**Background**

An operator of small-parts assembly lines needs an electric linear motion module that carries grippers and fixtures to and fro along one horizontal axis. It runs the lines itself and its own fitters repair them, so a long standstill costs it more than a spare part. It will take 1,200 modules a year.

**Goals**

- Stroke of 310 mm with a 5 kg payload, whose centre of mass lies up to 50 mm above the mounting face.
- Speed of 1,000 mm/s, and the full stroke in 0.5 s.
- A steady push of 80 N, for seating parts.
- Return to a position within 0.05 mm.
- Up to 20 double strokes a minute, two shifts a day.
- Signals for both ends of travel, home and one station that the fitter can move.
- Greasing with all guards in place. Motor and sensors changed with hand tools, with the module still on its bed.
- Purchase price of at most 900 euros, without the drive.

**Constraints**

- Envelope, free leads not counted: 720 mm long, 105 wide, 90 high. The load's mounting face lies at most 70 mm above the bed. Mass at most 5.5 kg.
- Existing beds have two rows of fixing points 37 mm apart at 125 mm pitch, for M4 screws from above or M5 from below, and two 5 mm dowels 250 mm apart.
- Existing tooling plates use eight M5 in two rows 76 mm apart, at 34 and 60 mm spacing, or four M4 at 60 x 57 mm, with 5 mm dowels on the middle line.
- Supply comes from the plant's 200 V, 100 W servo drives. Sensors plug into three-pin M8 sockets at 24 V.
- If power fails at full speed with the payload, no metal part may strike another.
- Dry indoor hall; screws and small parts fall from above.
- Metal parts earthed to IEC 60204-1.

**Design reasoning**

**What half a second asks for**

At 10 m/s² the carriage reaches 1,000 mm/s in 0.1 s and 50 mm. The full stroke then takes 0.1 + 0.21 + 0.1 = 0.41 s. The moving mass is 5 kg of load, about 0.7 kg of carriage and 1.2 kg for the inertia of screw, coupling and rotor, so 6.9 kg. That needs 69 N. The steady 80 N push is the harder demand on the motor.

**Belt or screw, and which lead**

A toothed belt is cheap and fast. With a small pulley of 40 mm per turn, though, the 0.32 N m of a 100 W servo gives 0.32 x 2π x 0.9 / 0.04 = 45 N. It would need a gearbox to push 80 N. A ball screw of 20 mm lead gives 90 N directly, and 269 N at the motor's 0.95 N m peak.

A 10 mm lead would double the thrust but needs 6,000 rpm. Taken as a 10 mm core on plain supports 492 mm apart, the 12 mm screw whirls at about 5,000 rpm. At 20 mm lead it turns at 3,000 rpm for the required speed, up to which the motor holds its rated torque. Its top speed of 3,600 rpm gives 1,200 mm/s.

**Where the length goes**

Stroke, 20 mm of overtravel at each end, the 80 mm saddle and the nut's 10 mm flange take 440 mm. Bumpers, tail block, bearing housing, a 72 mm servo in line and the end covers bring the module to 650 mm. Folding the motor back beside the base would shorten it. But a 40 mm motor against a 65 mm base, with the saddle's wing on the other side, measures 115.5 mm across, and only 105 is allowed. Length is what we have to spare, so the motor stays in line.

**A low table around a fixed cover**

Falling screws call for a closed top, and the tooling pattern calls for a table wider than the base. The base is therefore a channel, 65 mm wide and 40 high, with a fixed cover above it. The saddle reaches out through a 7 mm slot on each side and closes again over the cover. The mounting face comes to 62 mm.

The guide is a wide miniature rail, 24 mm across, with two blocks 45 mm apart. A size 15 guide has blocks about 24 mm high where these have 14, and would lift the table to 72 mm, over the limit. In normal running the small guide has plenty in hand. Accelerating the load puts 50 N x 76 mm = 3.8 N m on it, or 84 N a block. With the weight that is about 110 N, against a 4 kN rating.

**One end held, one end free**

Two angular contact bearings, 8 x 22 x 7, hold the screw at the motor end. A lock nut clamps their inner rings and a threaded ring their outer rings, so the 0.05 mm is not lost in play at these bearings. At the tail a 698 bearing floats in its seat: a screw 30 K warmer than the base grows 0.18 mm. A jaw coupling rated at 3 N m joins screw and motor.

The housing is milled from 6061-T6, with motor pilot, ring thread and bearing seat cut in one set-up, and stands on two dowels. The tail block has none, and is screwed down where the journal puts it.

**When the power goes**

At 1,200 mm/s the axis carries ½ x 6.9 x 1.2² = 5 J. A urethane ring round the screw at each end takes it. We estimate 5 to 6 mm of squeeze, which means 900 N on average and about 1,800 N at the peak. The load's share of that is 1,800 x 5 / 6.9 = 1,300 N, and 76 mm above the screw it puts 1,300 x 76 / 45 = 2.2 kN on each guide block. Metal meets only after 7 mm at the tail and 9 mm at the motor end.

In normal running the limit sensors trip 1 mm past the stroke, which leaves 19 mm. From 1,000 mm/s peak thrust stops the load in 3.45 J / 269 N = 13 mm. From 1,200 mm/s it needs 18.5 mm, so any delay in the drive ends in light contact with the bumper.

**Nothing electrical rides along**

Four slot sensors stand on a rail along the base, and a steel flag on the saddle passes through them. No sensor cable moves, so none wears. Each sensor slides along the rail for setting. Three leads lie in the rail's duct, the fourth joins them at its end, and one tie holds all four. Each ends in an M8 plug. The motor and encoder leads pass the rear plate through strain relief bushings. The base has an earth screw and a lead of its own. Anodising insulates, so plain screws would give the other fixed parts no sure bond to it. Toothed washers bite through it on the cover, end plate, rear plate and sensor rail. The base's profile is anodised as a bar, before it is machined, and housing and tail block stay bare. These two and the guide rail thus sit metal to metal on the milled seats.

**Profiles, and a single mould**

The price decides how the long parts are made. Base, cover, saddle and sensor rail are sawn from 6063-T6 extrusions and then need only some milled faces and holes. The base alone uses 1,200 x 0.637 = 764 m of profile a year, enough to carry a die. Milling the saddle from solid would mean cutting a tunnel 5 mm high through 80 mm of metal; a slice of hollow profile has it already. The hood is moulded in ABS. Plates and flag are laser cut and need no tools of their own. Guide, screw, bearings, coupling and servo are bought.

**Assembly and repair**

Dowels and rail go into the base first, then the housing with its bearings. The carriage slides on from the tail, and the screw follows through it. Tail block, coupling and servo come next, then the cover, end plate, rear plate, hood and sensors.

Three grease nipples under the near wing are reached from the side. To change a motor, the fitter removes hood, rear plate and end plate, undoes the cover's two screws and slides it 30 mm toward the tail. That opens the window over the coupling's clamp screws.

**Check against the brief**

- Stroke: met, 310 mm, with 20 mm more at each end.
- Payload: met in running, about 110 N a block against 4 kN; the 2.2 kN of a bumper stop is to be tested.
- Speed and stroke time: met, 1,200 mm/s available, 0.41 s.
- Push: to be tested; 90 N at the nut leaves only 10 N for the drag of seals and bearings. If they take more, the time the motor can push above its rated torque has to be worked out.
- Return within 0.05 mm: to be tested. A screw 10 K warmer than the base already shifts the tail end of the stroke by 0.05 mm, so its warming must be measured and the controller correct for it.
- Duty: 69 N in acceleration lies under the rated thrust; wear life to be tested.
- Signals: met, four sensors, all adjustable.
- Greasing and repair: met, with hand tools on the bed.
- Price: not costed; quotes must show at most 900 euros before release. Extrusions, laser-cut plates and a single mould serve it.
- Envelope: met, 650 x 93 x 79 mm in 720 x 105 x 90; mounting face at 62 mm, under 70.
- Mass: met by estimate, 4.4 to 4.8 kg against 5.5; to be weighed.
- Bed and tooling patterns: met: bed rows 37 mm apart at 125 mm pitch, dowels 250 mm apart; M5 rows 76 mm apart at 34 and 60 mm, M4 at 60 x 57 mm.
- Supply and sensor plugs: met for 200 V, 100 W and three-pin M8 plugs at 24 V. Whether the drives read this encoder and take NPN signals must be asked of the buyer.
- Power failure: to be tested; the bumper's squeeze is an estimate.
- Falling parts: missed. The cover stops what lands on it, but a part less than 7 mm thick that lands on a base wall can roll in through the open side slot. Before release both slots must be closed around the saddle's arms; the model still has them open. The arms pass with 1 mm to spare above and below, so only brushes or soft lips can do it, and their seat, wear and drag have to be worked out. The drag of that comes off the 10 N left for the push, which has to be tested with the slots closed.
- Earthing: to be tested. Motor and base have leads of their own. Cover, end plate, rear plate and sensor rail are bonded to the base by toothed washers, and housing, tail block and guide rail by their bare seats. The resistance of each bond has still to be measured. The sensors' mounts, 23 x 16 mm, are too small to need one. The saddle has none and relies on screws and balls. The saddle needs no lead as long as its load is not on mains voltage: an insulation fault is then unlikely to reach it, and IEC 60204-1 spares such parts.

Some weak spots stay open. The hood stands higher than the table, so a low load may overhang the saddle by only 60 mm toward the motor. About 25 N pressed on the middle of the cover bends it 1 mm, onto the saddle; plastic glide pads on the saddle, not in the model yet, must keep metal off metal. Taking the cover right off, as the bed screws from above require, needs some 170 mm free beyond the tail, with the saddle run to the motor end. The cover is 538 mm long and lifts off once it is clear of the saddle, which then begins 370 mm from the tail. Whether the beds leave that room, and the loads keep to the 60 mm, the buyer has yet to say.

design.py (build123d, millimetres) builds the pieces and their assembly, and ends with product, the parts list, where each made piece names the folder of its shop programs. Its other words: bodies: what moves as one, the first standing still; joins: how the copies of a body hold; joints: a tree, each at 0 in the pose drawn; stops: copies that meet at the end of a range; couples: gears, screws, belts and cables; cables: drawn only; order: each copy with the way it comes from, and how far; show: about six seconds of the product at work; in_place: wound, tied or threaded where it sits; carries: the load of its use; yearly: how many are made in a year; spec: the ratings, loads, sizes and flows of such a product; drives: what moves each axis; tools: tool points with their payload; unit: two parts of one bought reducer or screw. Part 1 of 2:

FILE: design.py
"""Electric linear module, 650 long with 310 of stroke: a ball screw and a wide ball guide in an extruded channel, driven by a 100 W servo in line."""

import math

from build123d import *


# Metric screws: pitch, clearance hole, cap head, button head (across, high), key
PITCH = {2.5: 0.45, 3: 0.5, 4: 0.7, 5: 0.8}
CLEAR = {2.5: 2.7, 3: 3.4, 4: 4.5}
CAP_HEAD = {2.5: 4.5, 3: 5.5, 4: 7}
BUTTON_HEAD = {3: (5.7, 1.65), 4: (7.6, 2.2)}
CAP_KEY, BUTTON_KEY = {2.5: 2, 3: 2.5, 4: 3}, {3: 2, 4: 2.5}
RUN_OUT = 2  # pitches that a blind hole is drilled past its thread
REAM_STOCK, REAM_ROOM = 0.2, 0.7  # a dowel hole is drilled so much smaller and deeper
LEAD_IN, EDGE = 0.5, 0.3  # chamfers at bores and spigots, and at small holes
DIE_R = 0.5  # corners of the extrusions
M4_THREAD = 8.2  # depth of the blind threads

# The axis
LENGTH = 650  # from the tail's screw heads to the end of the hood
STROKE, OVERTRAVEL = 310, 20  # a limit trips 1 past the stroke; from full speed with the payload the motor stops the axis in the other 19
STROKE_START, SADDLE_X = 70, 245  # the saddle's middle at the tail end of the stroke, and as it stands
AXIS_Z = 36  # ball screw above the floor
LEAD = 20
MOTOR_RATED, MOTOR_PEAK, MOTOR_RPM = 0.32, 0.95, 3600  # N m up to 3000 rpm, N m for speeding up, rpm at full speed
EFFICIENCY = 0.9
PAYLOAD = 5  # kg

# Base
BASE_X, BASE_L, BASE_W, BASE_H = -30, 637, 65, 40  # its ends
OPENING = 50
BEVEL_W, BEVEL_H = 3, 1.2  # outer edge of each wall
FLOOR_Z, SEAT_Z = 9, 8  # floor as extruded, and its milled seats
WALL, WALL_Z = 5, (15, 30)  # the walls are thinner between these heights
MOUNT_Y, MOUNT_PITCH = 18.5, 125  # two rows of fixing holes in the floor, beside the rail
MOUNT_BOLTS = [(25 + k * MOUNT_PITCH, y) for k in range(4) for y in (-MOUNT_Y, MOUNT_Y)]  # for M4 cap screws from above, with the cover off
MOUNT_THREADS = [(55 + k * MOUNT_PITCH, y) for k in range(5) for y in (-MOUNT_Y, MOUNT_Y)]  # M5, for screws from below that enter 9 at most
MOUNT_DOWELS = [(90 + k * MOUNT_PITCH, -MOUNT_Y) for k in (0, 2)]  # H7, parallel to the rail's shoulder
MOUNT_SINK, MOUNT_DOWEL_D = 4, 5
SEAT_W, SEAT_R = 48, 10  # seats of housing and tail block
SIDE_PLAY = 0.3  # opposite a datum shoulder
PLATE_SCREWS = [(y, z) for y in (-28.75, 28.75) for z in (12, 34.5)]  # in both ends
PLATE_THREAD = 8.5
SPARE_HOLES = [(288, 17), (460, 11), (552, 35)]  # M3 in the near wall: x, z
EARTH_X, EARTH_Z = 585, 35  # the body's own earth screw, outside on the far wall
DOWEL_D, DOWEL_L, DOWEL_IN, DOWEL_ROOM = 4, 10, 5, 6  # ISO 2338 m6 in H7, shut in at both ends

# Top cover
COVER_W, COVER_TOP, CROWN = 48, 56, 2
COVER_UNDER, COVER_FLAT, COVER_EAVES = 53, 36, 51.5  # its underside
LIP_Z, LIP_T = 47, 3.5  # the lips' thickness
COVER_PLAY = 0.5  # at each end
GROOVE_Y, GROOVE_W, GROOVE_DEEP = 18, 1, 0.4
COVER_SCREWS = (-17, 459)  # x

# Ball guide, wide miniature size 12
RAIL_X, RAIL_L, RAIL_W, RAIL_H = -4, 460, 24, 8.5
RAIL_PITCH, RAIL_HOLES, RAIL_SINK = 40, 12, 4.5
BLOCK_L, BLOCK_STEEL, BLOCK_W, BLOCK_H, BLOCK_GAP = 44.5, 31, 40, 14, 3
BLOCK_PITCH, BLOCK_BX, BLOCK_BY, BLOCK_THREAD = 45, 15, 28, 3.5
BLOCK_TOP = SEAT_Z + BLOCK_H
BLOCK_SCREWS = [(a * BLOCK_PITCH / 2 + b * BLOCK_BX / 2, c * BLOCK_BY / 2) for c in (-1, 1) for a in (-1, 1) for b in (-1, 1)]
CBORE = {3: 6, 4: 8}
CAP_DROP = 0.5  # the end caps lie under the steel's top and sides
PORT_X, PORT_Y, PORT_D, PORT_SEAT, PORT_DEEP = 18.5, -16, 2, 5.4, 0.25  # grease port in the top of each end cap; the outer ones stay closed
SEAL_BORE, SEAL_CORD = 3, 1  # O-ring on the port, squeezed by a quarter

# Saddle
SADDLE_L, SADDLE_W, SADDLE_TOP = 80, 86, 62
BRIDGE_W, BRIDGE_DROP, WING_T = 41, 1, 10
GAP = 1  # to cover and base
CORE_W, RISER_Y, RISER_FILLET, KEEL = 46, 33, 2, 2
TUNNEL_FLAT = 28
SCREW_WAY, NUT_BORE_DEEP = 16, 41  # the nut's g6 body is piloted in an H7 bore
BLOCK_SCREW_Z = 25  # seat of the heads; they lie under the nut, and the key passes beside it
OUTER_ROW, INNER_ROW = 38, 28.5
TOOL_M5 = [(x, y) for y in (-OUTER_ROW, OUTER_ROW) for x in (-30, -17, 17, 30)]
TOOL_M4 = [(x, y) for y in (-INNER_ROW, INNER_ROW) for x in (-30, 30)]
TOOL_DOWELS = [(0, y) for y in (-OUTER_ROW, -INNER_ROW, INNER_ROW, OUTER_ROW)]
TOOL_THREAD, TOOL_DOWEL_D, TOOL_DOWEL_DEEP = 12, 5, 5
FLAG_PITCH, FLAG_Z, FLAG_THREAD = 48, 57, 6

# Grease: three nipples under the near wing, each with a drilling of its own through the arm, to the nut and to the inner cap of each block
GREASE_Z, GREASE_D, GREASE_THREAD = 43.5, 2.5, 5
NUT_GREASE_X = -22.5
PORTS = [(side * (BLOCK_PITCH / 2 - PORT_X), PORT_Y) for side in (-1, 1)]
GREASE_WAYS = [(NUT_GREASE_X, RISER_Y - SCREW_WAY / 4), *[(x, RISER_Y + y + GREASE_D / 2) for x, y in PORTS]]  # x, depth
NIPPLE_AF, NIPPLE_H, NIPPLE_L, NIPPLE_FUNNEL, NIPPLE_BORE = 5, 3, 4, 3.6, 1.2  # funnel type, as DIN 3405, for a pointed nozzle

# Ball screw 12 x 20 with the usual 24 mm flanged nut; its ends are machined to drawing
SCREW_D, JOURNAL_D, DRIVE_D = 12, 8, 6
HOLD_KEY, HOLD_DEEP = 4, 5  # hexagon socket in its tail, which holds it while the lock nut is tightened
NUT_D, NUT_L, FLANGE_D, FLANGE_T, FLANGE_FLATS = 24, 40, 40, 10, 26
NUT_PLAY, WIPER_D = 0.02, 16
NUT_GROOVE_W, NUT_GROOVE_DEEP = 3, 0.5  # a groove round the body leads grease to the nut's oil hole
NUT_PCD, NUT_ANGLE, NUT_THREAD = 32, 30, 8  # its threads run out into the first counterbores
NUT_SCREWS = [(a * NUT_PCD / 2 * math.cos(math.radians(NUT_ANGLE)), b * NUT_PCD / 2 * math.sin(math.radians(NUT_ANGLE))) for a in (-1, 1) for b in (-1, 1)]
FIXED_D, FIXED_W = 22, 7  # angular contact bearings 708
TAIL_D, TAIL_W = 19, 6  # bearing 698; it floats in its H7 seat, so that the screw can grow as it warms
FIXED_INNER, TAIL_INNER = 12.5, 11.5
COLLAR_D, COLLAR_L, COLLAR_BORE = 11.5, 5, 8.1
LOCK_D, LOCK_T, LOCK_PITCH = 15, 5.3, 1
CLIP_GROOVE, CLIP_SLOT, CLIP_T, CLIP_LUG, CLIP_B, SHAFT_TIP = 7.6, 0.9, 0.8, 3.2, 1.5, 2.5  # DIN 471

HOUSING_X, HOUSING_L, HOUSING_W = 449, 76, 47
SHOULDER_Z, RIB_W = 46.5, 34  # it steps in under the cover's lips
HEAD_X, HEAD_Z = 65, 59  # the motor flange under the hood
PASSAGE_D = 14
BEARING_X, RING_CORE_X, RING_THREAD_X, CHAMBER_X = 13, 26, 27.5, 33.5  # steps of the bore
CHAMBER_D, PILOT_DEEP, SEAT_LEAD_IN = 26, 4, 0.4
RELIEF_L, RELIEF_Z = 8, 22.5  # rail and guide block run in under the front face, so that the block's end cap meets nothing
WINDOW_X, WINDOW_W = (34, 60), 24  # for the coupling's screws
CORNER_R = 4.5  # milled inside corners
FOOT_Y, FOOT_SEAT = 18.5, 42
HOUSING_FEET = [(x, y) for x in (18, 52) for y in (-FOOT_Y, FOOT_Y)]
HOUSING_DOWELS = [(14, 0), (68, 0)]
HOOD_THREAD = 6.3
SET_X, SET_L, SET_TIP, SET_TIP_L, SET_KEY = 30.5, 4, 1.4, 0.7, 1.5  # brass-tipped M3 that locks the bearing ring

# Tail block, from its outer face; it finds its line on the screw's journal, and the end plate backs it in a crash
TAIL_X, TAIL_L, TAIL_BORE, TAIL_FLOAT = BASE_X, 19, 10, 0.5
TAIL_FEET = [(13, -FOOT_Y), (13, FOOT_Y)]

# Bumpers: a ring of 90 Shore A urethane round the screw at each end
# Unbraked, the axis brings 5 J and squeezes one by 5 to 6; metal meets after 7 at the tail and after 9 at the motor end
BUMPER_D, BUMPER_BORE, BUMPER_L, BUMPER_SEAT = 24, 16, 14, 23.2
TAIL_SINK, HOUSING_SINK = 3, 5

# Bearing ring M24 x 1
RING_D, RING_PITCH, RING_L, RING_BORE = 24, 1, 6.5, 17
NOSE_D, NOSE_L, RING_CHAMFER = 21.5, 2, 0.7
RING_SLOT_W, RING_SLOT_DEEP = 3, 1.5

# Jaw coupling 20 x 25; both shafts end at their hub's inner face
COUPLING_X, COUPLING_D, COUPLING_L, HUB_L = 34, 20, 25, 8  # x from the housing's front
JAW_ANGLE, JAW_PLAY, SPIDER_HUB, SPIDER_BORE = 50, 0.5, 11, 5
SLIT, CLAMP_Y, CLAMP_SEAT, CLAMP_CBORE = 1, 6.6, 3, 4.8
DRIVE_END_X = COUPLING_X + HUB_L  # tip of the ball screw

# Servo 100 W with the usual 40 mm flange: pilot 30, two M4 on a circle of 46, shaft 8 x 25; 72 long with its encoder
MOTOR_X = HOUSING_X + HOUSING_L
MOTOR_W, MOTOR_L, MOTOR_FLANGE, MOTOR_CORNER, MOTOR_RELIEF = 40, 52, 5, 3, 8
PILOT_D, PILOT_PLAY, PILOT_L, MOTOR_PCD, MOTOR_SHAFT_D, MOTOR_SHAFT_L = 30, 0.02, 2.5, 46, 8, 25
ROTOR_D, ROTOR_SPAN = 19, (10, 44)
ENCODER_W, ENCODER_L, ENCODER_CORNER = 38, 20, 11
OUTLET_L, OUTLET_W, OUTLET_H, OUTLET_Y = 12, 17, 7, 12.5  # plugs on the motor's top; their leads from the middle
OUTLET_KEY, OUTLET_KEY_H = 6, 3  # the sockets that they sit on
OUTLET_Z = AXIS_Z + MOTOR_W / 2 + OUTLET_H / 2
OUTLETS = [(MOTOR_L - OUTLET_L / 2, -OUTLET_W / 2), (MOTOR_L + 1 + OUTLET_L / 2, OUTLET_W / 2)]  # motor, encoder: from the flange
MOTOR_SCREWS = [(-a * MOTOR_PCD / 2 * math.sqrt(0.5), a * MOTOR_PCD / 2 * math.sqrt(0.5)) for a in (-1, 1)]

# Hood, from its nose
HOOD_X, HOOD_W, HOOD_WALL = 509, 53, 2
HOOD_L = 106
SKIRT_Z, NOSE_Z, HOOD_TOP, HOOD_SLOPE = 45, 60, 77, 30
HOOD_R, HOOD_INNER_R, SIDE_DRAFT, END_DRAFT = 1.5, 0.6, 1, 3
FRONT_NOTCH_Z, REAR_NOTCH_Z, NOTCH_W = 53.5, 66, 48.4
HOOD_SCREW_X, HOOD_SCREW_Y, HOOD_SEAT_Z, HOOD_CBORE, BOSS_D = 10, 20.5, 61.5, 6.5, 9.5
REAR_SCREW_X, REAR_SCREW_Y, REAR_SLOT = 85, 15, 5  # the slots take up the play of saw cut and bend

# End plates
PLATE_T, PLATE_R, PLATE_LIFT = 3, 2, 0.5  # both stay clear of the machine's bed
REAR_X, REAR_T, BEND_R = BASE_X + BASE_L, 2, 2
REAR_W, SHELF_L = 46, 22  # the part inside the hood, and its bent shelf
SHELF_Z = HOOD_TOP - HOOD_WALL
CLINCH_HOLE, CLINCH_D, CLINCH_H, CLINCH_SHANK = 4.2, 6.3, 1.5, 0.9

# The servo's own two leads pass the rear plate uncut, each in a strain relief bushing, and end in plugs on the floor
BUSH_HOLE, BUSH_FLATS, BUSH_PANEL = 10, 9, 2
BUSH_HEAD, BUSH_HEAD_T, BUSH_LENGTH, BUSH_CORD = 13, 5.6, 14, 5
LEAD_SLIT = 5.4  # a lead is laid into its hole from the side
PIN_PITCH, PIN_D, SILO_D, SILO_BORE, SILO_L, SHELL_L, SHELL_RIM = 4.14, 1, 3.6, 2.6, 10, 14, 1.5  # Mini-Universal MATE-N-LOK, 2 x 2 and 3 x 3
LATCH_W, LATCH_T, LATCH_L = 3.5, 1, 16
LEAD_END_X = HOOD_X + HOOD_L
LEAD_PLUGS = [(2, 132), (3, 112)]  # motor, encoder: rows of pins, y

# Earth lead
TAG_HOLE, TAG_B, TAG_T, TAG_L = 4.3, 8, 1.6, 18
TAG_TUBE, TAG_INNER, TAG_BARREL = 4.2, 2.6, 7
TAG_END = TAG_L - TAG_B / 2
EARTH_END_Y = 97
STAR = {3: (3.2, 6, 0.4), 4: (4.3, 8, 0.5)}  # DIN 6797 A: bore, outside, thickness
STAR_TEETH = 8
TAG_Y = BASE_W / 2 + STAR[4][2]

# Sensor rail with its cable duct
DUCT_X, DUCT_L, DUCT_W, DUCT_H, DUCT_TOP = 5, 460, 16, 17, 23  # its tail end and its height
DUCT_WALL, DUCT_MOUTH = 1.3, 10.2
DUCT_SCREWS, DUCT_SCREW_Z, DUCT_ACCESS = (25, 225, 425), 13, 6.2
SENSOR_Y = (BASE_W + DUCT_W) / 2
NUT_PLATE_L, NUT_PLATE_W, NUT_PLATE_T = 7.5, 13, 3
NUT_SLOT_H, LEDGE_GAP, LEDGE_T = 3.3, 10.6, 1.2  # two ledges carry the nut plates under the lips, within reach of their screws
TIE_X, TIE_Z, TIE_HOLE = 459, 9.4, 3.5  # one tie through the outer wall takes the pull of all the leads
TIE_W, TIE_T, TIE_HEAD = 2.5, 1, (4.7, 3.6, 5)
MOUNT_T = 2
SENSOR_Z = DUCT_TOP + MOUNT_T

# Slot sensors, close-mounting type, from the middle of the fork; each slides along the rail and is clamped with 0.25 N m.
# The vane stays in a limit's fork from 1 past the stroke until the bumper is squeezed flat.
VANE_W, TRIP = 40, 1
LOWER_LIMIT_X = STROKE_START - TRIP - VANE_W / 2
UPPER_LIMIT_X = STROKE_START + STROKE + TRIP + VANE_W / 2
SENSORS = [(LOWER_LIMIT_X, -1), (123, -1), (379, -1), (UPPER_LIMIT_X, 1)]  # lower limit, station switch, home, upper limit: x, and the way its connector points
SENSOR_W, FORK_L, FORK_H, FORK_SLOT, FORK_ROOT = 13.6, 7, 15.5, 5, 6.5
SENSOR_FOOT, SENSOR_FOOT_T, SENSOR_SCREW_X, SENSOR_PITCH = 10.5, 3, 7, 7
SENSOR_SCREWS = [(-SENSOR_SCREW_X, y) for y in (-SENSOR_PITCH / 2, SENSOR_PITCH / 2)]
SENSOR_BODY, CONNECTOR_END, CONNECTOR_W, CONNECTOR_H, WIRE_PITCH = 12, 22, 13, 6, 2.5
WIRE_D, LEAD_D, MOTOR_LEAD_D, EARTH_D = 1.2, 3.5, 5, 3.4
SLEEVE_D, SLEEVE_L, SLEEVE_AT = 4.4, 20, 13
PLUG_X, PLUG_YS = 572, (55, 69, 41, 83)
FLOOR_LEAD_X, FLOOR_LANES = 545, (39, 45, 35)  # where the leads from the duct reach the floor
PLUG_D, PLUG_L, PLUG_RING, PLUG_RING_L, PLUG_THREAD, PLUG_REACH, PLUG_CUP = 12.5, 43, 10, 11, 8, 6.5, 5.6  # M8, IEC 61076-2-104

# Sensor flag
FLAG_T, FLAG_L, FLAG_TOP, FLAG_HEAD_H = 2, 56, 61, 8
VANE_Z, JOGGLE_Z, JOGGLE_ANGLE, JOGGLE_R = 33, 51.5, 18, 3
JOGGLE = SADDLE_W / 2 + FLAG_T / 2 - SENSOR_Y

LOW = (Align.CENTER, Align.CENTER, Align.MIN)
HIGH = (Align.CENTER, Align.CENTER, Align.MAX)
FROM_X = (Align.MIN, Align.CENTER, Align.MIN)
TO_X, TO_MINUS_X, TO_Y, TO_MINUS_Y, DOWN = (0, 90, 0), (0, -90, 0), (-90, 0, 0), (90, 0, 0), (180, 0, 0)  # turns that point z that way


def both_sides(half):
    """A closed outline from its half at +y."""
    return [*half, *[(-y, z) for y, z in reversed(half)]]


def crown_z(y):
    """Height of the cover's crowned top."""
    radius = ((COVER_W / 2) ** 2 + CROWN**2) / (2 * CROWN)
    return COVER_TOP - radius + math.sqrt(radius**2 - y**2)


def bore(d, depth, lead_in=0.0):
    """Cuts a flat-ended hole down from each current location."""
    Cylinder(d / 2, depth, align=HIGH, mode=Mode.SUBTRACT)
    if lead_in:
        Cone(d / 2, d / 2 + lead_in, lead_in, align=HIGH, mode=Mode.SUBTRACT)


def tapped(d, depth):
    """Cuts a blind thread, and the core hole under it."""
    bore(d, depth)
    bore(d - PITCH[d], depth + RUN_OUT * PITCH[d])


def reamed(d, depth):
    """Cuts a blind dowel hole, and the pilot hole under it."""
    bore(d, depth, EDGE)
    bore(d - REAM_STOCK, depth + REAM_ROOM)


def base_section(stock=0.0):
    """stock lies on the underside, which is milled."""
    side, inner, thin = BASE_W / 2, OPENING / 2, BASE_W / 2 - WALL
    low, high = WALL_Z
    with BuildSketch() as section:
        Polygon(*both_sides([(side - DIE_R - stock, -stock), (side, DIE_R), (side, BASE_H - BEVEL_H), (side - BEVEL_W, BASE_H), (inner, BASE_H), (inner, high + thin - inner),
                             (thin, high), (thin, low), (inner, low - thin + inner), (inner, FLOOR_Z)]), align=None)
        fillet([v for v in section.vertices() if v.Y > DIE_R], DIE_R)
    return section.sketch


RAIL_SCREWS = [RAIL_X + RAIL_L / 2 + (k - (RAIL_HOLES - 1) / 2) * RAIL_PITCH for k in range(RAIL_HOLES)]
FEET = [(TAIL_X + x, y) for x, y in TAIL_FEET] + [(HOUSING_X + x, y) for x, y in HOUSING_FEET]
DOWELS = [(HOUSING_X + x, y) for x, y in HOUSING_DOWELS]
TAIL_SEAT_END = TAIL_X + TAIL_L + SEAT_R
HOUSING_SEAT = (HOUSING_X - SEAT_R, MOTOR_X + SEAT_R)


def make_base():
    with BuildPart() as base:
        extrude(Plane.YZ.offset(BASE_X) * base_section(), amount=BASE_L)
        with BuildSketch(Plane.XY.offset(SEAT_Z)):  # seats of tail block, rail and housing
            with Locations((BASE_X, 0)):
                RectangleRounded(2 * (TAIL_SEAT_END - BASE_X), SEAT_W, SEAT_R)
            with Locations((sum(HOUSING_SEAT) / 2, 0)):
                RectangleRounded(HOUSING_SEAT[1] - HOUSING_SEAT[0], SEAT_W, SEAT_R)
            with Locations((RAIL_X, -RAIL_W / 2)):  # the near shoulder is the rail's datum
                Rectangle(RAIL_L, RAIL_W + SIDE_PLAY, align=(Align.MIN, Align.MIN))
        extrude(amount=2 * (FLOOR_Z - SEAT_Z), mode=Mode.SUBTRACT)
        with Locations(*[(x, y, FLOOR_Z) for x, y in [*[(x, 0) for x in RAIL_SCREWS], *FEET]]):
            bore(4, FLOOR_Z)
        with Locations(*[(x, y, FLOOR_Z) for x, y in MOUNT_BOLTS]):
            CounterBoreHole(CLEAR[4] / 2, CBORE[4] / 2, MOUNT_SINK)
        with Locations(*[(x, y, FLOOR_Z) for x, y in MOUNT_THREADS]):
            bore(5, FLOOR_Z)
        with Locations(*[Location((x, y, 0), DOWN) for x, y in MOUNT_DOWELS]):
            bore(MOUNT_DOWEL_D, FLOOR_Z, EDGE)
        with Locations(*[(x, y, SEAT_Z) for x, y in DOWELS]):
            reamed(DOWEL_D, DOWEL_IN)
        with Locations(*[Location((x, y, z), way) for x, way in ((BASE_X, TO_MINUS_X), (REAR_X, TO_X)) for y, z in PLATE_SCREWS]):
            tapped(3, PLATE_THREAD)
        with Locations(*[Location((x, -BASE_W / 2, z), TO_MINUS_Y) for x, z in SPARE_HOLES], *[Location((DUCT_X + x, BASE_W / 2, DUCT_SCREW_Z), TO_Y) for x in DUCT_SCREWS]):
            bore(3, (BASE_W - OPENING) / 2)
        with Locations(Location((EARTH_X, BASE_W / 2, EARTH_Z), TO_Y)):
            bore(4, (BASE_W - OPENING) / 2)
    return base.part


def cover_section():
    side = COVER_W / 2
    with BuildSketch() as section:
        with BuildLine():
            Polyline((side, COVER_TOP - CROWN), *both_sides([(side, LIP_Z), (side - LIP_T, LIP_Z), (side - LIP_T, COVER_EAVES), (COVER_FLAT / 2, COVER_UNDER)]), (-side, COVER_TOP - CROWN))
            ThreePointArc((-side, COVER_TOP - CROWN), (0, COVER_TOP), (side, COVER_TOP - CROWN))
        make_face()
        fillet(section.vertices(), DIE_R)
        with Locations(*[(y, crown_z(y) - GROOVE_DEEP + GROOVE_W / 2) for y in (-GROOVE_Y, GROOVE_Y)]):
            Circle(GROOVE_W / 2, mode=Mode.SUBTRACT)
    return section.sketch


COVER_SPAN = (BASE_X + COVER_PLAY, HOOD_X - COVER_PLAY)


def make_top_cover():
    with BuildPart() as cover:
        extrude(Plane.YZ.offset(COVER_SPAN[0]) * cover_section(), amount=COVER_SPAN[1] - COVER_SPAN[0])
        with Locations(*[(x, 0, COVER_TOP) for x in COVER_SCREWS]):
            Hole(CLEAR[4] / 2)
    return cover.part


def saddle_section(stock=0.0):
    """One hollow profile: the core on the guide blocks, an arm through each slot, and the table over the cover. stock lies on the faces that are milled."""
    core, wing, under, top = CORE_W / 2, SADDLE_W / 2, SADDLE_TOP - WING_T, SADDLE_TOP + stock
    outside, inside, floor = COVER_W / 2 + GAP, COVER_W / 2 - LIP_T - GAP, LIP_Z - GAP
    with BuildSketch() as section:
        Polygon(*both_sides([(BLOCK_W / 2 - GAP, BLOCK_TOP - stock), (BLOCK_W / 2 - GAP, BLOCK_TOP - KEEL), (core, BLOCK_TOP - KEEL), (core, BASE_H + GAP), (RISER_Y, BASE_H + GAP),
                             (RISER_Y, under - RISER_FILLET), (RISER_Y + RISER_FILLET, under), (wing, under), (wing, top), (BRIDGE_W / 2, top), (BRIDGE_W / 2, SADDLE_TOP - BRIDGE_DROP)]), align=None)
        Polygon(*both_sides([(COVER_FLAT / 2 - GAP / 2, COVER_UNDER - GAP), (inside, COVER_EAVES - GAP), (inside, floor), (outside, floor),
                             (outside, COVER_TOP - CROWN + GAP), (TUNNEL_FLAT / 2, COVER_TOP + GAP)]), align=None, mode=Mode.SUBTRACT)
        fillet([v for v in section.vertices() if BLOCK_TOP < v.Y < SADDLE_TOP - BRIDGE_DROP], DIE_R)
        with Locations((0, AXIS_Z)):
            Circle(SCREW_WAY / 2, mode=Mode.SUBTRACT)
    return section.sketch


def make_saddle():
    with BuildPart() as saddle:
        extrude(Plane.YZ * saddle_section(), amount=SADDLE_L / 2, both=True)
        with BuildSketch(Plane.YZ):  # seat of the guide blocks, with a lead-in on each shoulder; the near one is their datum
            side = (BLOCK_W + SIDE_PLAY) / 2
            with Locations((SIDE_PLAY / 2, BLOCK_TOP - KEEL)):
                Polygon(*both_sides([(side + LEAD_IN, 0), (side, LEAD_IN), (side, KEEL)]), align=None)
        extrude(amount=SADDLE_L / 2, both=True, mode=Mode.SUBTRACT)
        with Locations(*[(x, y, SADDLE_TOP) for x, y in BLOCK_SCREWS]):
            CounterBoreHole(CLEAR[3] / 2, CBORE[3] / 2, SADDLE_TOP - BLOCK_SCREW_Z)
        with Locations(*[(x, y, SADDLE_TOP) for x, y in TOOL_M5]):
            bore(5, WING_T)
        with Locations(*[(x, y, SADDLE_TOP) for x, y in TOOL_M4]):
            tapped(4, TOOL_THREAD)
        with Locations(*[(x, y, SADDLE_TOP) for x, y in TOOL_DOWELS]):
            reamed(TOOL_DOWEL_D, TOOL_DOWEL_DEEP)
        with Locations(*[Location((x, side * SADDLE_W / 2, FLAG_Z), way) for side, way in ((-1, TO_MINUS_Y), (1, TO_Y)) for x in (-FLAG_PITCH / 2, FLAG_PITCH / 2)]):
            tapped(3, FLAG_THREAD)
        with Locations(Location((-SADDLE_L / 2, 0, AXIS_Z), TO_MINUS_X)):
            bore(NUT_D, NUT_BORE_DEEP, LEAD_IN)
        with Locations(*[Location((-SADDLE_L / 2, y, AXIS_Z + z), TO_MINUS_X) for y, z in NUT_SCREWS]):
            bore(4, NUT_THREAD)
        for x, depth in GREASE_WAYS:
            with Locations(Location((x, -RISER_Y, GREASE_Z), TO_MINUS_Y)):
                bore(3, GREASE_THREAD)
                bore(GREASE_D, depth)
        with Locations(*[Location((x, y, BLOCK_TOP), DOWN) for x, y in PORTS]):
            bore(PORT_D, GREASE_Z - BLOCK_TOP)
    return saddle.part


def bearing_block(length, feet, cover_screw, bumper_face, bumper_sink):
    """What housing and tail block share: the stepped body, its screws, the cover's thread and the bumper's seat."""
    with BuildPart() as block:
        with BuildSketch(Plane.YZ):
            Polygon(*both_sides([(HOUSING_W / 2, SEAT_Z), (HOUSING_W / 2, SHOULDER_Z), (RIB_W / 2, SHOULDER_Z), (RIB_W / 2, COVER_UNDER)]), align=None)
        extrude(amount=length)
        with Locations(*[(x, y, COVER_UNDER) for x, y in feet]):
            CounterBoreHole(CLEAR[4] / 2, CBORE[4] / 2, COVER_UNDER - FOOT_SEAT)
        with Locations((cover_screw, 0, COVER_UNDER)):  # its core hole opens into the passage
            bore(4, M4_THREAD)
            bore(4 - PITCH[4], COVER_UNDER - AXIS_Z)
        with Locations(Location((bumper_face, 0, AXIS_Z), TO_X if bumper_face else TO_MINUS_X)):
            bore(BUMPER_SEAT, bumper_sink, LEAD_IN)
        with Locations(Location((length, 0, AXIS_Z), TO_X)):
            bore(PASSAGE_D, length)
    return block.part


def make_bearing_housing():
    with BuildPart() as housing:
        add(bearing_block(HOUSING_L, HOUSING_FEET, COVER_SCREWS[1] - HOUSING_X, 0, HOUSING_SINK))
        Box(RELIEF_L, HOUSING_W, RELIEF_Z, align=FROM_X, mode=Mode.SUBTRACT)
        with Locations(*[Location((x, y, SEAT_Z), DOWN) for x, y in HOUSING_DOWELS]):
            reamed(DOWEL_D, DOWEL_ROOM)
        with Locations((HEAD_X, 0, SHOULDER_Z)):
            Box(HOUSING_L - HEAD_X, HOUSING_W, HEAD_Z - SHOULDER_Z, align=FROM_X)
        fillet(housing.edges().filter_by(Axis.Z).filter_by(lambda e: math.isclose(e.center().X, HEAD_X) and math.isclose(abs(e.center().Y), RIB_W / 2)), CORNER_R)
        with Locations(Location((HOUSING_L, 0, AXIS_Z), TO_X)):  # motor pilot, ring thread and bearing seat in line
            bore(PILOT_D, PILOT_DEEP, LEAD_IN)
            bore(CHAMBER_D, HOUSING_L - CHAMBER_X)
            bore(RING_D, HOUSING_L - RING_THREAD_X)
            bore(RING_D - RING_PITCH, HOUSING_L - RING_CORE_X)
        with Locations(Location((RING_CORE_X, 0, AXIS_Z), TO_X)):
            bore(FIXED_D, RING_CORE_X - BEARING_X, SEAT_LEAD_IN)
        with BuildSketch(Plane.XY.offset(COVER_UNDER)):
            with Locations((sum(WINDOW_X) / 2, 0)):
                RectangleRounded(WINDOW_X[1] - WINDOW_X[0], WINDOW_W, CORNER_R)
        extrude(amount=AXIS_Z - COVER_UNDER, mode=Mode.SUBTRACT)
        with Locations(*[Location((HOUSING_L, y, AXIS_Z + z), TO_X) for y, z in MOTOR_SCREWS]):
            tapped(4, M4_THREAD)
        with Locations(*[(HOOD_X + HOOD_SCREW_X - HOUSING_X, y, HEAD_Z) for y in (-HOOD_SCREW_Y, HOOD_SCREW_Y)]):
            tapped(3, HOOD_THREAD)
        with Locations((SET_X, 0, COVER_UNDER)):
            bore(3, COVER_UNDER - AXIS_Z)
    return housing.part


def make_tail_block():
    with BuildPart() as block:
        add(bearing_block(TAIL_L, TAIL_FEET, COVER_SCREWS[0] - TAIL_X, TAIL_L, TAIL_SINK))
        with Locations(Location((0, 0, AXIS_Z), TO_MINUS_X)):
            bore(TAIL_D, TAIL_BORE, LEAD_IN)
    return block.part


def make_bearing_ring():
    """Clamps the outer rings of the fixed bearings; a slotted tube key turns it."""
    inner, nose, outer = RING_BORE / 2, NOSE_D / 2, RING_D / 2
    with BuildPart() as ring:
        with BuildSketch(Plane.XZ):
            Polygon((inner, 0), (nose - LEAD_IN, 0), (nose, LEAD_IN), (nose, NOSE_L), (outer - RING_CHAMFER, NOSE_L), (outer, NOSE_L + RING_CHAMFER),
                    (outer, RING_L), (inner, RING_L), align=None)
        revolve(axis=Axis.Z)
        with Locations((0, 0, RING_L)):
            Box(RING_D, RING_SLOT_W, RING_SLOT_DEEP, align=HIGH, mode=Mode.SUBTRACT)
            Box(RING_SLOT_W, RING_D, RING_SLOT_DEEP, align=HIGH, mode=Mode.SUBTRACT)
    return ring.part


def make_collar():
    with BuildPart() as collar:
        Cylinder(COLLAR_D / 2, COLLAR_L, align=LOW)
        Hole(COLLAR_BORE / 2)
        chamfer(collar.edges().filter_by(GeomType.CIRCLE), EDGE)
    return collar.part


def hood_body(inset, radius):
    """The hood's outside, or with inset the room inside it."""
    side, end, slope = (math.tan(math.radians(a)) for a in (SIDE_DRAFT, END_DRAFT, HOOD_SLOPE))
    top, half = HOOD_TOP - inset, HOOD_W / 2 - inset
    nose = NOSE_Z - inset * math.tan(math.radians(45 - HOOD_SLOPE / 2))
    nose_x = inset + (nose - SKIRT_Z) * end
    with BuildPart() as body:
        with BuildSketch(Plane.XZ):
            Polygon((inset, SKIRT_Z), (HOOD_L - inset, SKIRT_Z), (HOOD_L - inset - (top - SKIRT_Z) * end, top), (nose_x + (top - nose) / slope, top), (nose_x, nose), align=None)
        extrude(amount=HOOD_W, both=True)
        with BuildSketch(Plane.YZ):
            Polygon(*both_sides([(half, SKIRT_Z), (half - (HOOD_TOP - SKIRT_Z) * side, HOOD_TOP)]), align=None)
        extrude(amount=HOOD_L, mode=Mode.INTERSECT)
        fillet(body.edges().filter_by(lambda e: e.center().Z > SKIRT_Z + 1), radius)
    return body.part


def hood_holes():
    """Screw holes and counterbores, with their draft."""
    draft = math.tan(math.radians(SIDE_DRAFT))
    floor, well = HOOD_SEAT_Z - HEAD_Z, HOOD_TOP - HOOD_SEAT_Z
    with BuildPart() as holes:
        with Locations(*[(HOOD_SCREW_X, y, 0) for y in (-HOOD_SCREW_Y, HOOD_SCREW_Y)]):
            with Locations((0, 0, HEAD_Z)):
                Cone(CLEAR[3] / 2, CLEAR[3] / 2 + floor * draft, floor, align=LOW)
            with Locations((0, 0, HOOD_SEAT_Z)):
                Cone(HOOD_CBORE / 2, HOOD_CBORE / 2 + well * draft, well, align=LOW)
        fillet(holes.edges().filter_by(GeomType.CIRCLE).filter_by(lambda e: math.isclose(e.radius, HOOD_CBORE / 2)), (HOOD_CBORE - CAP_HEAD[3]) / 2)
        with BuildSketch(Plane.XY.offset(SHELF_Z)):
            with Locations(*[(REAR_SCREW_X, y) for y in (-REAR_SCREW_Y, REAR_SCREW_Y)]):
                SlotOverall(REAR_SLOT, CLEAR[3])
        extrude(amount=HOOD_WALL)
    return holes.part


def hood_room():
    """What the mould's core fills: the inside less the two screw bosses, and a notch in each end wall."""
    with BuildPart() as room:
        add(hood_body(HOOD_WALL, HOOD_INNER_R))
        with BuildSketch(Plane.XY.offset(HEAD_Z)):
            with Locations(*[(HOOD_SCREW_X, side * (HOOD_SCREW_Y + BOSS_D / 2)) for side in (-1, 1)]):
                SlotCenterToCenter(BOSS_D, BOSS_D, rotation=90)
        extrude(amount=HOOD_TOP - HEAD_Z, taper=-SIDE_DRAFT, mode=Mode.SUBTRACT)
        fillet(room.edges(Select.NEW), HOOD_INNER_R)
        for x, high in ((0, FRONT_NOTCH_Z), (HOOD_L - 3 * HOOD_WALL, REAR_NOTCH_Z)):
            with BuildSketch(Plane.YZ.offset(x)) as notch:
                Polygon(*both_sides([(NOTCH_W / 2, SKIRT_Z), (NOTCH_W / 2 - (high - SKIRT_Z) * math.tan(math.radians(SIDE_DRAFT)), high)]), align=None)
                fillet(notch.vertices().group_by(Axis.Y)[-1], HOOD_R)
            extrude(amount=3 * HOOD_WALL)
    return room.part


def make_hood():
    with BuildPart() as hood:
        add(hood_body(0, HOOD_R))
        add(hood_room(), mode=Mode.SUBTRACT)
        add(hood_holes(), mode=Mode.SUBTRACT)
    return hood.part


def plate_outline(width, height):
    """The base's end, and above it a tongue of that width."""
    with BuildSketch() as outline:
        Polygon(*both_sides([(BASE_W / 2, PLATE_LIFT), (BASE_W / 2, BASE_H), (width / 2, BASE_H), (width / 2, height)]), align=None)
        fillet([v for v in outline.vertices() if v.Y < height], PLATE_R)
        with Locations(*PLATE_SCREWS):
            Circle(CLEAR[3] / 2, mode=Mode.SUBTRACT)
    return outline.sketch


def make_end_plate():
    eaves = COVER_TOP - CROWN
    with BuildPart() as plate:
        with BuildSketch():
            add(plate_outline(COVER_W, eaves))
            with BuildLine():
                ThreePointArc((-COVER_W / 2, eaves), (0, COVER_TOP), (COVER_W / 2, eaves))
                Line((COVER_W / 2, eaves), (-COVER_W / 2, eaves))
            make_face()
        extrude(amount=PLATE_T)
    return plate.part


def lead_holes():
    """For each bushing a hole with two flats, and the slit that lets the lead in."""
    with BuildSketch() as holes:
        for side in (-1, 1):
            with Locations((side * OUTLET_Y, OUTLET_Z)):
                Circle(BUSH_HOLE / 2)
            with Locations((side * REAR_W / 2, OUTLET_Z)):
                Rectangle(REAR_W - 2 * OUTLET_Y, LEAD_SLIT)
        with Locations((0, OUTLET_Z)):
            Rectangle(2 * REAR_W, BUSH_FLATS, mode=Mode.INTERSECT)
    return holes.sketch


def rear_outline(height):
    with BuildSketch() as outline:
        add(plate_outline(REAR_W, height))
        add(lead_holes(), mode=Mode.SUBTRACT)
        fillet([v for v in outline.vertices() if math.isclose(abs(v.Y - OUTLET_Z), LEAD_SLIT / 2)], DIE_R)
    return outline.sketch


def make_rear_plate():
    """Closes the base, holds the servo's leads, and with its shelf the hood."""
    knee = SHELF_Z - REAR_T - BEND_R
    with BuildPart() as plate:
        extrude(Plane.YZ * rear_outline(knee), amount=REAR_T, dir=(1, 0, 0))
        with BuildSketch(Plane.XZ):
            with Locations((-BEND_R, knee)):
                Circle(BEND_R + REAR_T)
                Circle(BEND_R, mode=Mode.SUBTRACT)
                Rectangle(BEND_R + REAR_T, BEND_R + REAR_T, align=(Align.MIN, Align.MIN), mode=Mode.INTERSECT)
            with Locations((-BEND_R, SHELF_Z)):
                Rectangle(SHELF_L - BEND_R, REAR_T, align=(Align.MAX, Align.MAX))
        extrude(amount=REAR_W / 2, both=True)
        with Locations(*[(HOOD_X + REAR_SCREW_X - REAR_X, y, SHELF_Z) for y in (-REAR_SCREW_Y, REAR_SCREW_Y)]):
            bore(CLINCH_HOLE, REAR_T)
    return plate.part


def duct_section():
    with BuildSketch() as section:
        Rectangle(DUCT_W, DUCT_H, align=(Align.CENTER, Align.MAX))
        with Locations((0, -DUCT_WALL)):
            Rectangle(DUCT_W - 2 * DUCT_WALL, DUCT_H - 2 * DUCT_WALL, align=(Align.CENTER, Align.MAX), mode=Mode.SUBTRACT)
        Rectangle(DUCT_MOUTH, DUCT_WALL, align=(Align.CENTER, Align.MAX), mode=Mode.SUBTRACT)
        fillet([v for v in section.vertices() if v.Y != -DUCT_WALL], DIE_R)
        with Locations(*[(side * (DUCT_W + LEDGE_GAP) / 4, -DUCT_WALL - NUT_SLOT_H) for side in (-1, 1)]):
            RectangleRounded((DUCT_W - LEDGE_GAP) / 2, LEDGE_T, DIE_R, align=(Align.CENTER, Align.MAX))
    return section.sketch


def make_sensor_rail():
    with BuildPart() as rail:
        extrude(Plane.YZ * duct_section(), amount=DUCT_L)
        with Locations(*[Location((x, DUCT_W / 2, DUCT_SCREW_Z - DUCT_TOP), TO_Y) for x in DUCT_SCREWS]):
            bore(CLEAR[3], DUCT_W)
            bore(DUCT_ACCESS, DUCT_W / 2)
        with Locations(Location((TIE_X - DUCT_X, DUCT_W / 2, TIE_Z - DUCT_TOP), TO_Y)):
            bore(TIE_HOLE, DUCT_W / 2)
    return rail.part


def make_sensor_mount():
    """Bridges the sensor rail's mouth under a sensor."""
    with BuildPart() as mount:
        with BuildSketch():
            with Locations(((SENSOR_BODY - SENSOR_FOOT) / 2, 0)):
                RectangleRounded(SENSOR_BODY + SENSOR_FOOT, DUCT_W, 1)
            with Locations(*SENSOR_SCREWS):
                Circle(CLEAR[3] / 2, mode=Mode.SUBTRACT)
        extrude(amount=MOUNT_T)
    return mount.part


def make_nut_plate():
    """Slides on the sensor rail's ledges, and is drawn up under its lips by the sensor's two screws."""
    with BuildPart() as plate:
        with BuildSketch():
            RectangleRounded(NUT_PLATE_L, NUT_PLATE_W, 1)
            with GridLocations(1, SENSOR_PITCH, 1, 2):
                Circle(3 / 2, mode=Mode.SUBTRACT)
        extrude(amount=NUT_PLATE_T)
    return plate.part


def flag_head():
    with BuildSketch() as head:
        with Locations((0, FLAG_TOP - FLAG_HEAD_H / 2)):
            RectangleRounded(FLAG_L, FLAG_HEAD_H, PLATE_R)
        with Locations((-FLAG_PITCH / 2, FLAG_Z), (FLAG_PITCH / 2, FLAG_Z)):
            Circle(CLEAR[3] / 2, mode=Mode.SUBTRACT)
    return head.sketch


def make_sensor_flag():
    turn = math.radians(JOGGLE_ANGLE)
    mid = JOGGLE_R + FLAG_T / 2
    with BuildPart() as flag:
        with BuildSketch(Plane.YZ):  # the vane steps in to the sensors' slots
            with BuildLine():
                FilletPolyline((FLAG_T / 2, FLAG_TOP), (FLAG_T / 2, JOGGLE_Z), (FLAG_T / 2 - JOGGLE, JOGGLE_Z - JOGGLE / math.tan(turn)), (FLAG_T / 2 - JOGGLE, VANE_Z), radius=mid)
            trace(line_width=FLAG_T)
        extrude(amount=VANE_W / 2, both=True)
        extrude(Plane.XZ * flag_head(), amount=FLAG_T, dir=(0, 1, 0))
    return flag.part


# Bought parts


def rail_section(play):
    w, h = RAIL_W / 2 + play, RAIL_H + play
    with BuildSketch(Plane.YZ) as section:
        Polygon(*both_sides([(w, 0), (w, RAIL_H - 4), (w - 1, RAIL_H - 3), (w - 1, RAIL_H - 2.5), (w, RAIL_H - 1.5), (w, h - 0.4), (w - 0.4, h)]), align=None)
    return section.sketch


def make_guide_rail():
    with BuildPart() as rail:
        extrude(rail_section(0), amount=RAIL_L)
        with Locations(*[(x - RAIL_X, 0, RAIL_H) for x in RAIL_SCREWS]):
            CounterBoreHole(CLEAR[4] / 2, CBORE[4] / 2, RAIL_SINK)
    return rail.part


def make_guide_block():
    with BuildPart() as block:
        with Locations((0, 0, BLOCK_GAP)):
            Box(BLOCK_STEEL, BLOCK_W, BLOCK_H - BLOCK_GAP, align=LOW)
            chamfer(block.edges().filter_by(Axis.X), 0.3)
            Box(BLOCK_L, BLOCK_W - 2 * CAP_DROP, BLOCK_H - BLOCK_GAP - CAP_DROP, align=LOW)  # ball returns and wipers
        extrude(rail_section(0.05), amount=BLOCK_L / 2, both=True, mode=Mode.SUBTRACT)
        with Locations((0, 0, BLOCK_H)):
            with GridLocations(BLOCK_BX, BLOCK_BY, 2, 2):
                bore(3, BLOCK_THREAD)
        with Locations(*[(x, PORT_Y, BLOCK_H - CAP_DROP) for x in (-PORT_X, PORT_X)]):
            bore(PORT_SEAT, PORT_DEEP)
            bore(PORT_D, BLOCK_THREAD)
    return block.part


def make_port_seal():
    with BuildPart() as seal:
        Torus((SEAL_BORE + SEAL_CORD) / 2, SEAL_CORD / 2)
    return seal.part


def make_grease_nipple():
    with BuildPart() as nipple:
        with BuildSketch():
            RegularPolygon(NIPPLE_AF / 2, 6, major_radius=False)
        extrude(amount=NIPPLE_H)
        Cylinder(3 / 2, NIPPLE_L, align=HIGH)
        with Locations((0, 0, NIPPLE_H)):
            CounterSinkHole(NIPPLE_BORE / 2, NIPPLE_FUNNEL / 2, counter_sink_angle=90)
    return nipple.part


# Along the ball screw, in the product's x
TAIL_SEAT = TAIL_X + TAIL_BORE - TAIL_FLOAT
FIXED_SEAT = HOUSING_X + BEARING_X
THREAD_L = FIXED_SEAT - COLLAR_L - TAIL_SEAT
LOCK_X = FIXED_SEAT + 2 * FIXED_W
LOCK_THREAD = (LOCK_X - 1.5 - TAIL_SEAT, HOUSING_X + COUPLING_X - TAIL_SEAT)  # its end is the shoulder that the coupling stops on, clear of the bearing ring


def make_ball_screw():
    with BuildPart() as screw:
        Cylinder(SCREW_D / 2, THREAD_L, align=LOW)
        Cylinder(JOURNAL_D / 2, LOCK_THREAD[1], align=LOW)
        Cylinder(DRIVE_D / 2, HOUSING_X + DRIVE_END_X - TAIL_SEAT, align=LOW)
        Cylinder(JOURNAL_D / 2, TAIL_W + SHAFT_TIP, align=HIGH)
        chamfer([face.outer_wire().edge() for face in screw.faces().filter_by(Plane.XY)], LEAD_IN)
        with BuildSketch(Plane.XY.offset(-TAIL_W)):
            Circle(JOURNAL_D / 2)
            Circle(CLIP_GROOVE / 2, mode=Mode.SUBTRACT)
        extrude(amount=-CLIP_SLOT, mode=Mode.SUBTRACT)
        with BuildSketch(Plane.XY.offset(-TAIL_W - SHAFT_TIP)):
            RegularPolygon(HOLD_KEY / 2, 6, major_radius=False)
        extrude(amount=HOLD_DEEP, mode=Mode.SUBTRACT)
    return screw.part


def make_ball_nut():
    oil = SADDLE_L / 2 + NUT_GREASE_X
    with BuildPart() as nut:
        Cylinder((NUT_D - NUT_PLAY) / 2, NUT_L, align=LOW)
        chamfer(nut.edges().sort_by(Axis.Z)[-1], LEAD_IN)
        with BuildSketch():
            Circle(FLANGE_D / 2)
            Rectangle(FLANGE_FLATS, FLANGE_D, mode=Mode.INTERSECT)
            with Locations(*[(z, y) for y, z in NUT_SCREWS]):
                Circle(CLEAR[4] / 2, mode=Mode.SUBTRACT)
        extrude(amount=-FLANGE_T)
        Hole(SCREW_D / 2 + 0.05)
        with Locations((0, 0, NUT_L), Location((0, 0, -FLANGE_T), DOWN)):  # seats of the wipers
            bore(WIPER_D, 1)
        with BuildSketch(Plane.XY.offset(oil)):
            Circle(NUT_D / 2)
            Circle(NUT_D / 2 - NUT_GROOVE_DEEP, mode=Mode.SUBTRACT)
        extrude(amount=NUT_GROOVE_W / 2, both=True, mode=Mode.SUBTRACT)
        with Locations(Location((0, -NUT_D / 2, oil), TO_MINUS_Y)):
            bore(PORT_D, NUT_D / 2)
    return nut.part


def inner_ring(outside, width):
    with BuildPart() as ring:
        Cylinder(outside / 2, width, align=LOW)
        Hole(JOURNAL_D / 2)
    return ring.part


def outer_ring(outside, inside, width):
    """With balls, cage and seals."""
    with BuildPart() as ring:
        Cylinder(outside / 2, width, align=LOW)
        chamfer(ring.edges().filter_by(GeomType.CIRCLE), 0.3)
        Hole(inside / 2 + 0.04)
        with Locations((0, 0, width), Location((0, 0, 0), DOWN)):
            bore(outside - 3.5, 0.3)
    return ring.part


def make_lock_nut():
    with BuildPart() as nut:
        Cylinder(LOCK_D / 2, LOCK_T, align=LOW)
        chamfer(nut.edges().sort_by(Axis.Z)[0], (LOCK_D - COLLAR_D) / 2)
        Hole(JOURNAL_D / 2)
        with PolarLocations(LOCK_D / 2, 4):
            Box(3, 3, LOCK_T, align=LOW, mode=Mode.SUBTRACT)
    return nut.part


def make_circlip():
    inner = CLIP_GROOVE / 2
    with BuildPart() as clip:
        with BuildSketch():
            with Locations((0, 0.2 * CLIP_B)):
                Circle(inner + 0.8 * CLIP_B)
            Rectangle(6.6, inner + CLIP_LUG, align=(Align.CENTER, Align.MAX))  # the lugs
            Circle(inner + CLIP_LUG, mode=Mode.INTERSECT)
            Circle(inner, mode=Mode.SUBTRACT)
            Rectangle(1.8, inner + CLIP_LUG, align=(Align.CENTER, Align.MAX), mode=Mode.SUBTRACT)
            with Locations((-2.1, -5.4), (2.1, -5.4)):
                Circle(0.6, mode=Mode.SUBTRACT)
        extrude(amount=CLIP_T)
    return clip.part


def sectors(width, middles):
    """Sectors of the coupling from its axis to the rim."""
    with BuildSketch() as sketch:
        for middle in middles:
            Polygon((0, 0), *[Vector(COUPLING_D, 0).rotate(Axis.Z, middle + a) for a in (-width / 2, width / 2)], align=None)
        Circle(COUPLING_D / 2, mode=Mode.INTERSECT)
    return sketch.sketch


def coupling_hub(shaft):
    with BuildPart() as hub:
        Cylinder(COUPLING_D / 2, HUB_L, align=LOW)
        with BuildSketch(Plane.XY.offset(HUB_L)):
            add(sectors(JAW_ANGLE, (45, 225)))
            Circle(SPIDER_HUB / 2 + JAW_PLAY / 2, mode=Mode.SUBTRACT)
        extrude(amount=COUPLING_L - 2 * HUB_L - JAW_PLAY)
        with Locations(Location((0, 0, 0), DOWN)):
            bore(shaft, HUB_L, 0.3)
        Box(SLIT, COUPLING_D / 2, HUB_L, align=(Align.CENTER, Align.MIN, Align.MIN), mode=Mode.SUBTRACT)
        with Locations(Location((-COUPLING_D / 2, CLAMP_Y, HUB_L / 2), TO_MINUS_X)):
            bore(CLAMP_CBORE, COUPLING_D / 2 - CLAMP_SEAT)
            bore(CLEAR[2.5], COUPLING_D / 2)
            bore(2.5, COUPLING_D)
    return hub.part


def make_spider():
    with BuildPart() as spider:
        with BuildSketch():
            add(sectors(90 - JAW_ANGLE, (0, 90, 180, 270)))
            Circle(SPIDER_HUB / 2)
            Circle(SPIDER_BORE / 2, mode=Mode.SUBTRACT)
        extrude(amount=COUPLING_L - 2 * HUB_L)
        with Locations((0, 0, COUPLING_L - 2 * HUB_L), Location((0, 0, 0), DOWN)):  # its core stays clear of the shafts' ends
            bore(SPIDER_HUB - 2, JAW_PLAY)
    return spider.part


def make_servo_stator():
    """Flange, frame and windings; the shaft points to -x."""
    with BuildPart() as stator:
        with BuildSketch(Plane.YZ):
            RectangleRounded(MOTOR_W, MOTOR_W, MOTOR_CORNER)
        extrude(amount=MOTOR_L)
        with BuildSketch(Plane.YZ.offset(MOTOR_FLANGE)):  # the corners are cleared for the screws
            with GridLocations(MOTOR_W, MOTOR_W, 2, 2):
                RectangleRounded(2 * MOTOR_RELIEF, 2 * MOTOR_RELIEF, MOTOR_RELIEF / 2)
        extrude(amount=MOTOR_L, mode=Mode.SUBTRACT)
        with BuildSketch(Plane.YZ):
            Circle((PILOT_D - PILOT_PLAY) / 2)
        extrude(amount=-PILOT_L)
        chamfer(stator.faces().sort_by(Axis.X)[0].edges(), LEAD_IN)
        with Locations(*[Location((0, y, z), TO_MINUS_X) for y, z in MOTOR_SCREWS]):
            bore(CLEAR[4], MOTOR_FLANGE)
        with Locations((*OUTLETS[0], MOTOR_W / 2)):  # socket of the motor plug
            Box(OUTLET_KEY, OUTLET_KEY, OUTLET_KEY_H, align=LOW)
        with Locations(Location((-PILOT_L, 0, 0), TO_MINUS_X)):
            bore(MOTOR_SHAFT_D + 0.06, PILOT_L + MOTOR_L)
        with Locations(Location((ROTOR_SPAN[0] - 0.05, 0, 0), TO_MINUS_X)):
            bore(ROTOR_D + 1, ROTOR_SPAN[1] - ROTOR_SPAN[0] + 0.1)
    return stator.part


def make_servo_rotor():
    with BuildPart() as rotor:
        with Locations(Location((-MOTOR_SHAFT_L, 0, 0), TO_X)):
            Cylinder(MOTOR_SHAFT_D / 2, MOTOR_SHAFT_L + MOTOR_L + ENCODER_L / 2, align=LOW)
        chamfer(rotor.edges().filter_by(GeomType.CIRCLE), LEAD_IN)
        with Locations(Location((ROTOR_SPAN[0], 0, 0), TO_X)):
            Cylinder(ROTOR_D / 2, ROTOR_SPAN[1] - ROTOR_SPAN[0], align=LOW)
    return rotor.part

def make_servo_encoder():
    with BuildPart() as encoder:
        with BuildSketch(Plane.YZ) as outline:
            Rectangle(ENCODER_W, ENCODER_W)
            chamfer(outline.vertices(), ENCODER_CORNER)
        extrude(amount=ENCODER_L)
        fillet(encoder.faces().sort_by(Axis.X)[-1].edges(), 1.5)
        with Locations((OUTLETS[1][0] - MOTOR_L, OUTLETS[1][1], MOTOR_W / 2)):  # socket of the encoder plug, on its pad
            Box(OUTLET_L, OUTLET_KEY + 2, MOTOR_W / 4, align=HIGH)
            Box(OUTLET_KEY, OUTLET_KEY, OUTLET_KEY_H, align=LOW)
        with Locations(Location((0, 0, 0), TO_MINUS_X)):
            bore(MOTOR_SHAFT_D + 1, ENCODER_L / 2 + 1)
    return encoder.part


def make_servo_plug():
    with BuildPart() as plug:
        Box(OUTLET_L, OUTLET_W, OUTLET_H, align=LOW)
        chamfer(plug.faces().sort_by(Axis.Z)[-1].edges(), LEAD_IN)
        Box(OUTLET_KEY, OUTLET_KEY, OUTLET_KEY_H, align=LOW, mode=Mode.SUBTRACT)
    return plug.part


def make_set_screw():
    with BuildPart() as screw:
        Cylinder(SET_TIP / 2, SET_TIP_L, align=LOW)
        with Locations((0, 0, SET_TIP_L)):
            Cylinder(3 / 2, SET_L - SET_TIP_L, align=LOW)
        with BuildSketch(Plane.XY.offset(SET_L)):
            RegularPolygon(SET_KEY / 2, 6, major_radius=False)
        extrude(amount=-1.2, mode=Mode.SUBTRACT)
    return screw.part


def make_bumper():
    with BuildPart() as bumper:
        Cylinder(BUMPER_D / 2, BUMPER_L, align=LOW)
        Hole(BUMPER_BORE / 2)
    return bumper.part


def make_sensor():
    with BuildPart() as sensor:
        Box(FORK_L, SENSOR_W, FORK_H, align=LOW)
        chamfer(sensor.faces().sort_by(Axis.Z)[-1].edges(), 0.5)
        with Locations((0, 0, FORK_ROOT)):
            Box(FORK_L, FORK_SLOT, FORK_H, align=LOW, mode=Mode.SUBTRACT)
        with Locations((-SENSOR_FOOT, 0, 0)):
            Box(SENSOR_FOOT, SENSOR_W, SENSOR_FOOT_T, align=FROM_X)
        Box(SENSOR_BODY, SENSOR_W, FORK_ROOT, align=FROM_X)
        with Locations(*SENSOR_SCREWS):
            Hole(CLEAR[3] / 2)
    return sensor.part


def make_sensor_connector():
    with BuildPart() as connector:
        with Locations((SENSOR_BODY, 0, 0)):
            Box(CONNECTOR_END - SENSOR_BODY, CONNECTOR_W, CONNECTOR_H, align=FROM_X)
        chamfer(connector.edges().filter_by(Axis.X).group_by(Axis.Z)[-1], 0.6)  # the chamfers key it
        with Locations(((SENSOR_BODY + CONNECTOR_END) / 2, 0, CONNECTOR_H)):
            with GridLocations(1, WIRE_PITCH, 1, 4):
                Box(5, 1.2, 1, align=HIGH, mode=Mode.SUBTRACT)
    return connector.part


def make_sleeve():
    with BuildPart() as sleeve:
        Cylinder(SLEEVE_D / 2, SLEEVE_L, align=LOW)
        Hole(LEAD_D / 2)
    return sleeve.part


def make_sensor_plug():
    with BuildPart() as plug:
        Cylinder(PLUG_D / 2, PLUG_L - PLUG_RING_L, align=LOW)
        chamfer(plug.edges().sort_by(Axis.Z)[0], 2)
        Cylinder(PLUG_RING / 2, PLUG_L - PLUG_REACH, align=LOW)
        Cylinder(PLUG_THREAD / 2, PLUG_L, align=LOW)
        with Locations((0, 0, PLUG_L)):
            bore(PLUG_CUP, PLUG_REACH)
        with Locations((0, 0, PLUG_L - PLUG_REACH)):
            with PolarLocations(1.7, 3, 30):
                Cylinder(0.5, PLUG_REACH - 1.5, align=LOW)
            with Locations((0, PLUG_CUP / 2)):  # key
                Box(0.7, 0.5, PLUG_REACH, align=LOW)
    return plug.part


def make_lead_bush():
    """Two hinged halves that close round the lead and snap into the plate; drawn closed."""
    tail, corner = BUSH_LENGTH - BUSH_HEAD_T, BUSH_CORD / 2 - 0.01
    with BuildPart() as bush:
        Cylinder(BUSH_HOLE / 2 - 0.1, BUSH_PANEL + 0.1, align=HIGH)
        with Locations((0, 0, -tail)):
            Cone(BUSH_HOLE / 2 - 0.9, BUSH_HOLE / 2 + 0.5, tail - BUSH_PANEL - 0.1, align=LOW)  # snaps behind the plate
        Box(2 * BUSH_HOLE, BUSH_FLATS - 0.2, 2 * BUSH_LENGTH, mode=Mode.INTERSECT)
        with BuildSketch():
            Circle(BUSH_HEAD / 2)
            Rectangle(BUSH_HEAD, BUSH_FLATS + 2.4, mode=Mode.INTERSECT)
        extrude(amount=BUSH_HEAD_T)
        fillet(bush.faces().sort_by(Axis.Z)[-1].edges(), 0.8)
        with BuildSketch(Plane.XY.offset(-tail)):
            RectangleRounded(BUSH_CORD, BUSH_CORD, corner)
        extrude(amount=BUSH_LENGTH, mode=Mode.SUBTRACT)
        for y, z in ((0.5, -tail), (-0.5, -0.35 * tail), (0.5, 0.4 * BUSH_HEAD_T)):
            with BuildSketch(Plane.XY.offset(z)):
                with Locations((0, y)):
                    RectangleRounded(BUSH_CORD, BUSH_CORD, corner)
            extrude(amount=0.4 * tail, mode=Mode.SUBTRACT)  # what stays between are the ridges that bend and grip the lead
        with Locations((0, 0, -tail)):
            Box(2 * BUSH_HOLE, 0.3, tail, align=LOW, mode=Mode.SUBTRACT)  # split between the halves
        Box(BUSH_HEAD, 0.3, BUSH_HEAD_T, align=(Align.MAX, Align.CENTER, Align.MIN), mode=Mode.SUBTRACT)  # the other side of the head is the hinge
    return bush.part


def shell_width(rows):
    return rows * PIN_PITCH + SHELL_RIM


def lead_plug(rows):
    """Each crimped pin stands in a silo of its own; one square silo keys the plug, and a latch holds it."""
    width, corner = shell_width(rows), (rows - 1) * PIN_PITCH / 2
    with BuildPart() as plug:
        Box(width, width, SHELL_L, align=LOW)
        with Locations((0, 0, SHELL_L)):
            with Locations((corner, corner)):
                Box(SILO_D + 0.2, SILO_D + 0.2, SILO_L, align=LOW)
            with GridLocations(PIN_PITCH, PIN_PITCH, rows, rows):
                Cylinder(SILO_D / 2, SILO_L, align=LOW)
                Cylinder(SILO_BORE / 2, SILO_L, align=LOW, mode=Mode.SUBTRACT)
                Cylinder(PIN_D / 2, SILO_L - 2, align=LOW)
        with Locations((-width / 2 - LATCH_T, 0, SHELL_L / 2)):
            Box(2 * LATCH_T, LATCH_W, 2 * LATCH_T)
        with Locations((-width / 2 - 2.5 * LATCH_T, 0, SHELL_L / 4)):
            Box(LATCH_T, LATCH_W, LATCH_L, align=LOW)
    return plug.part
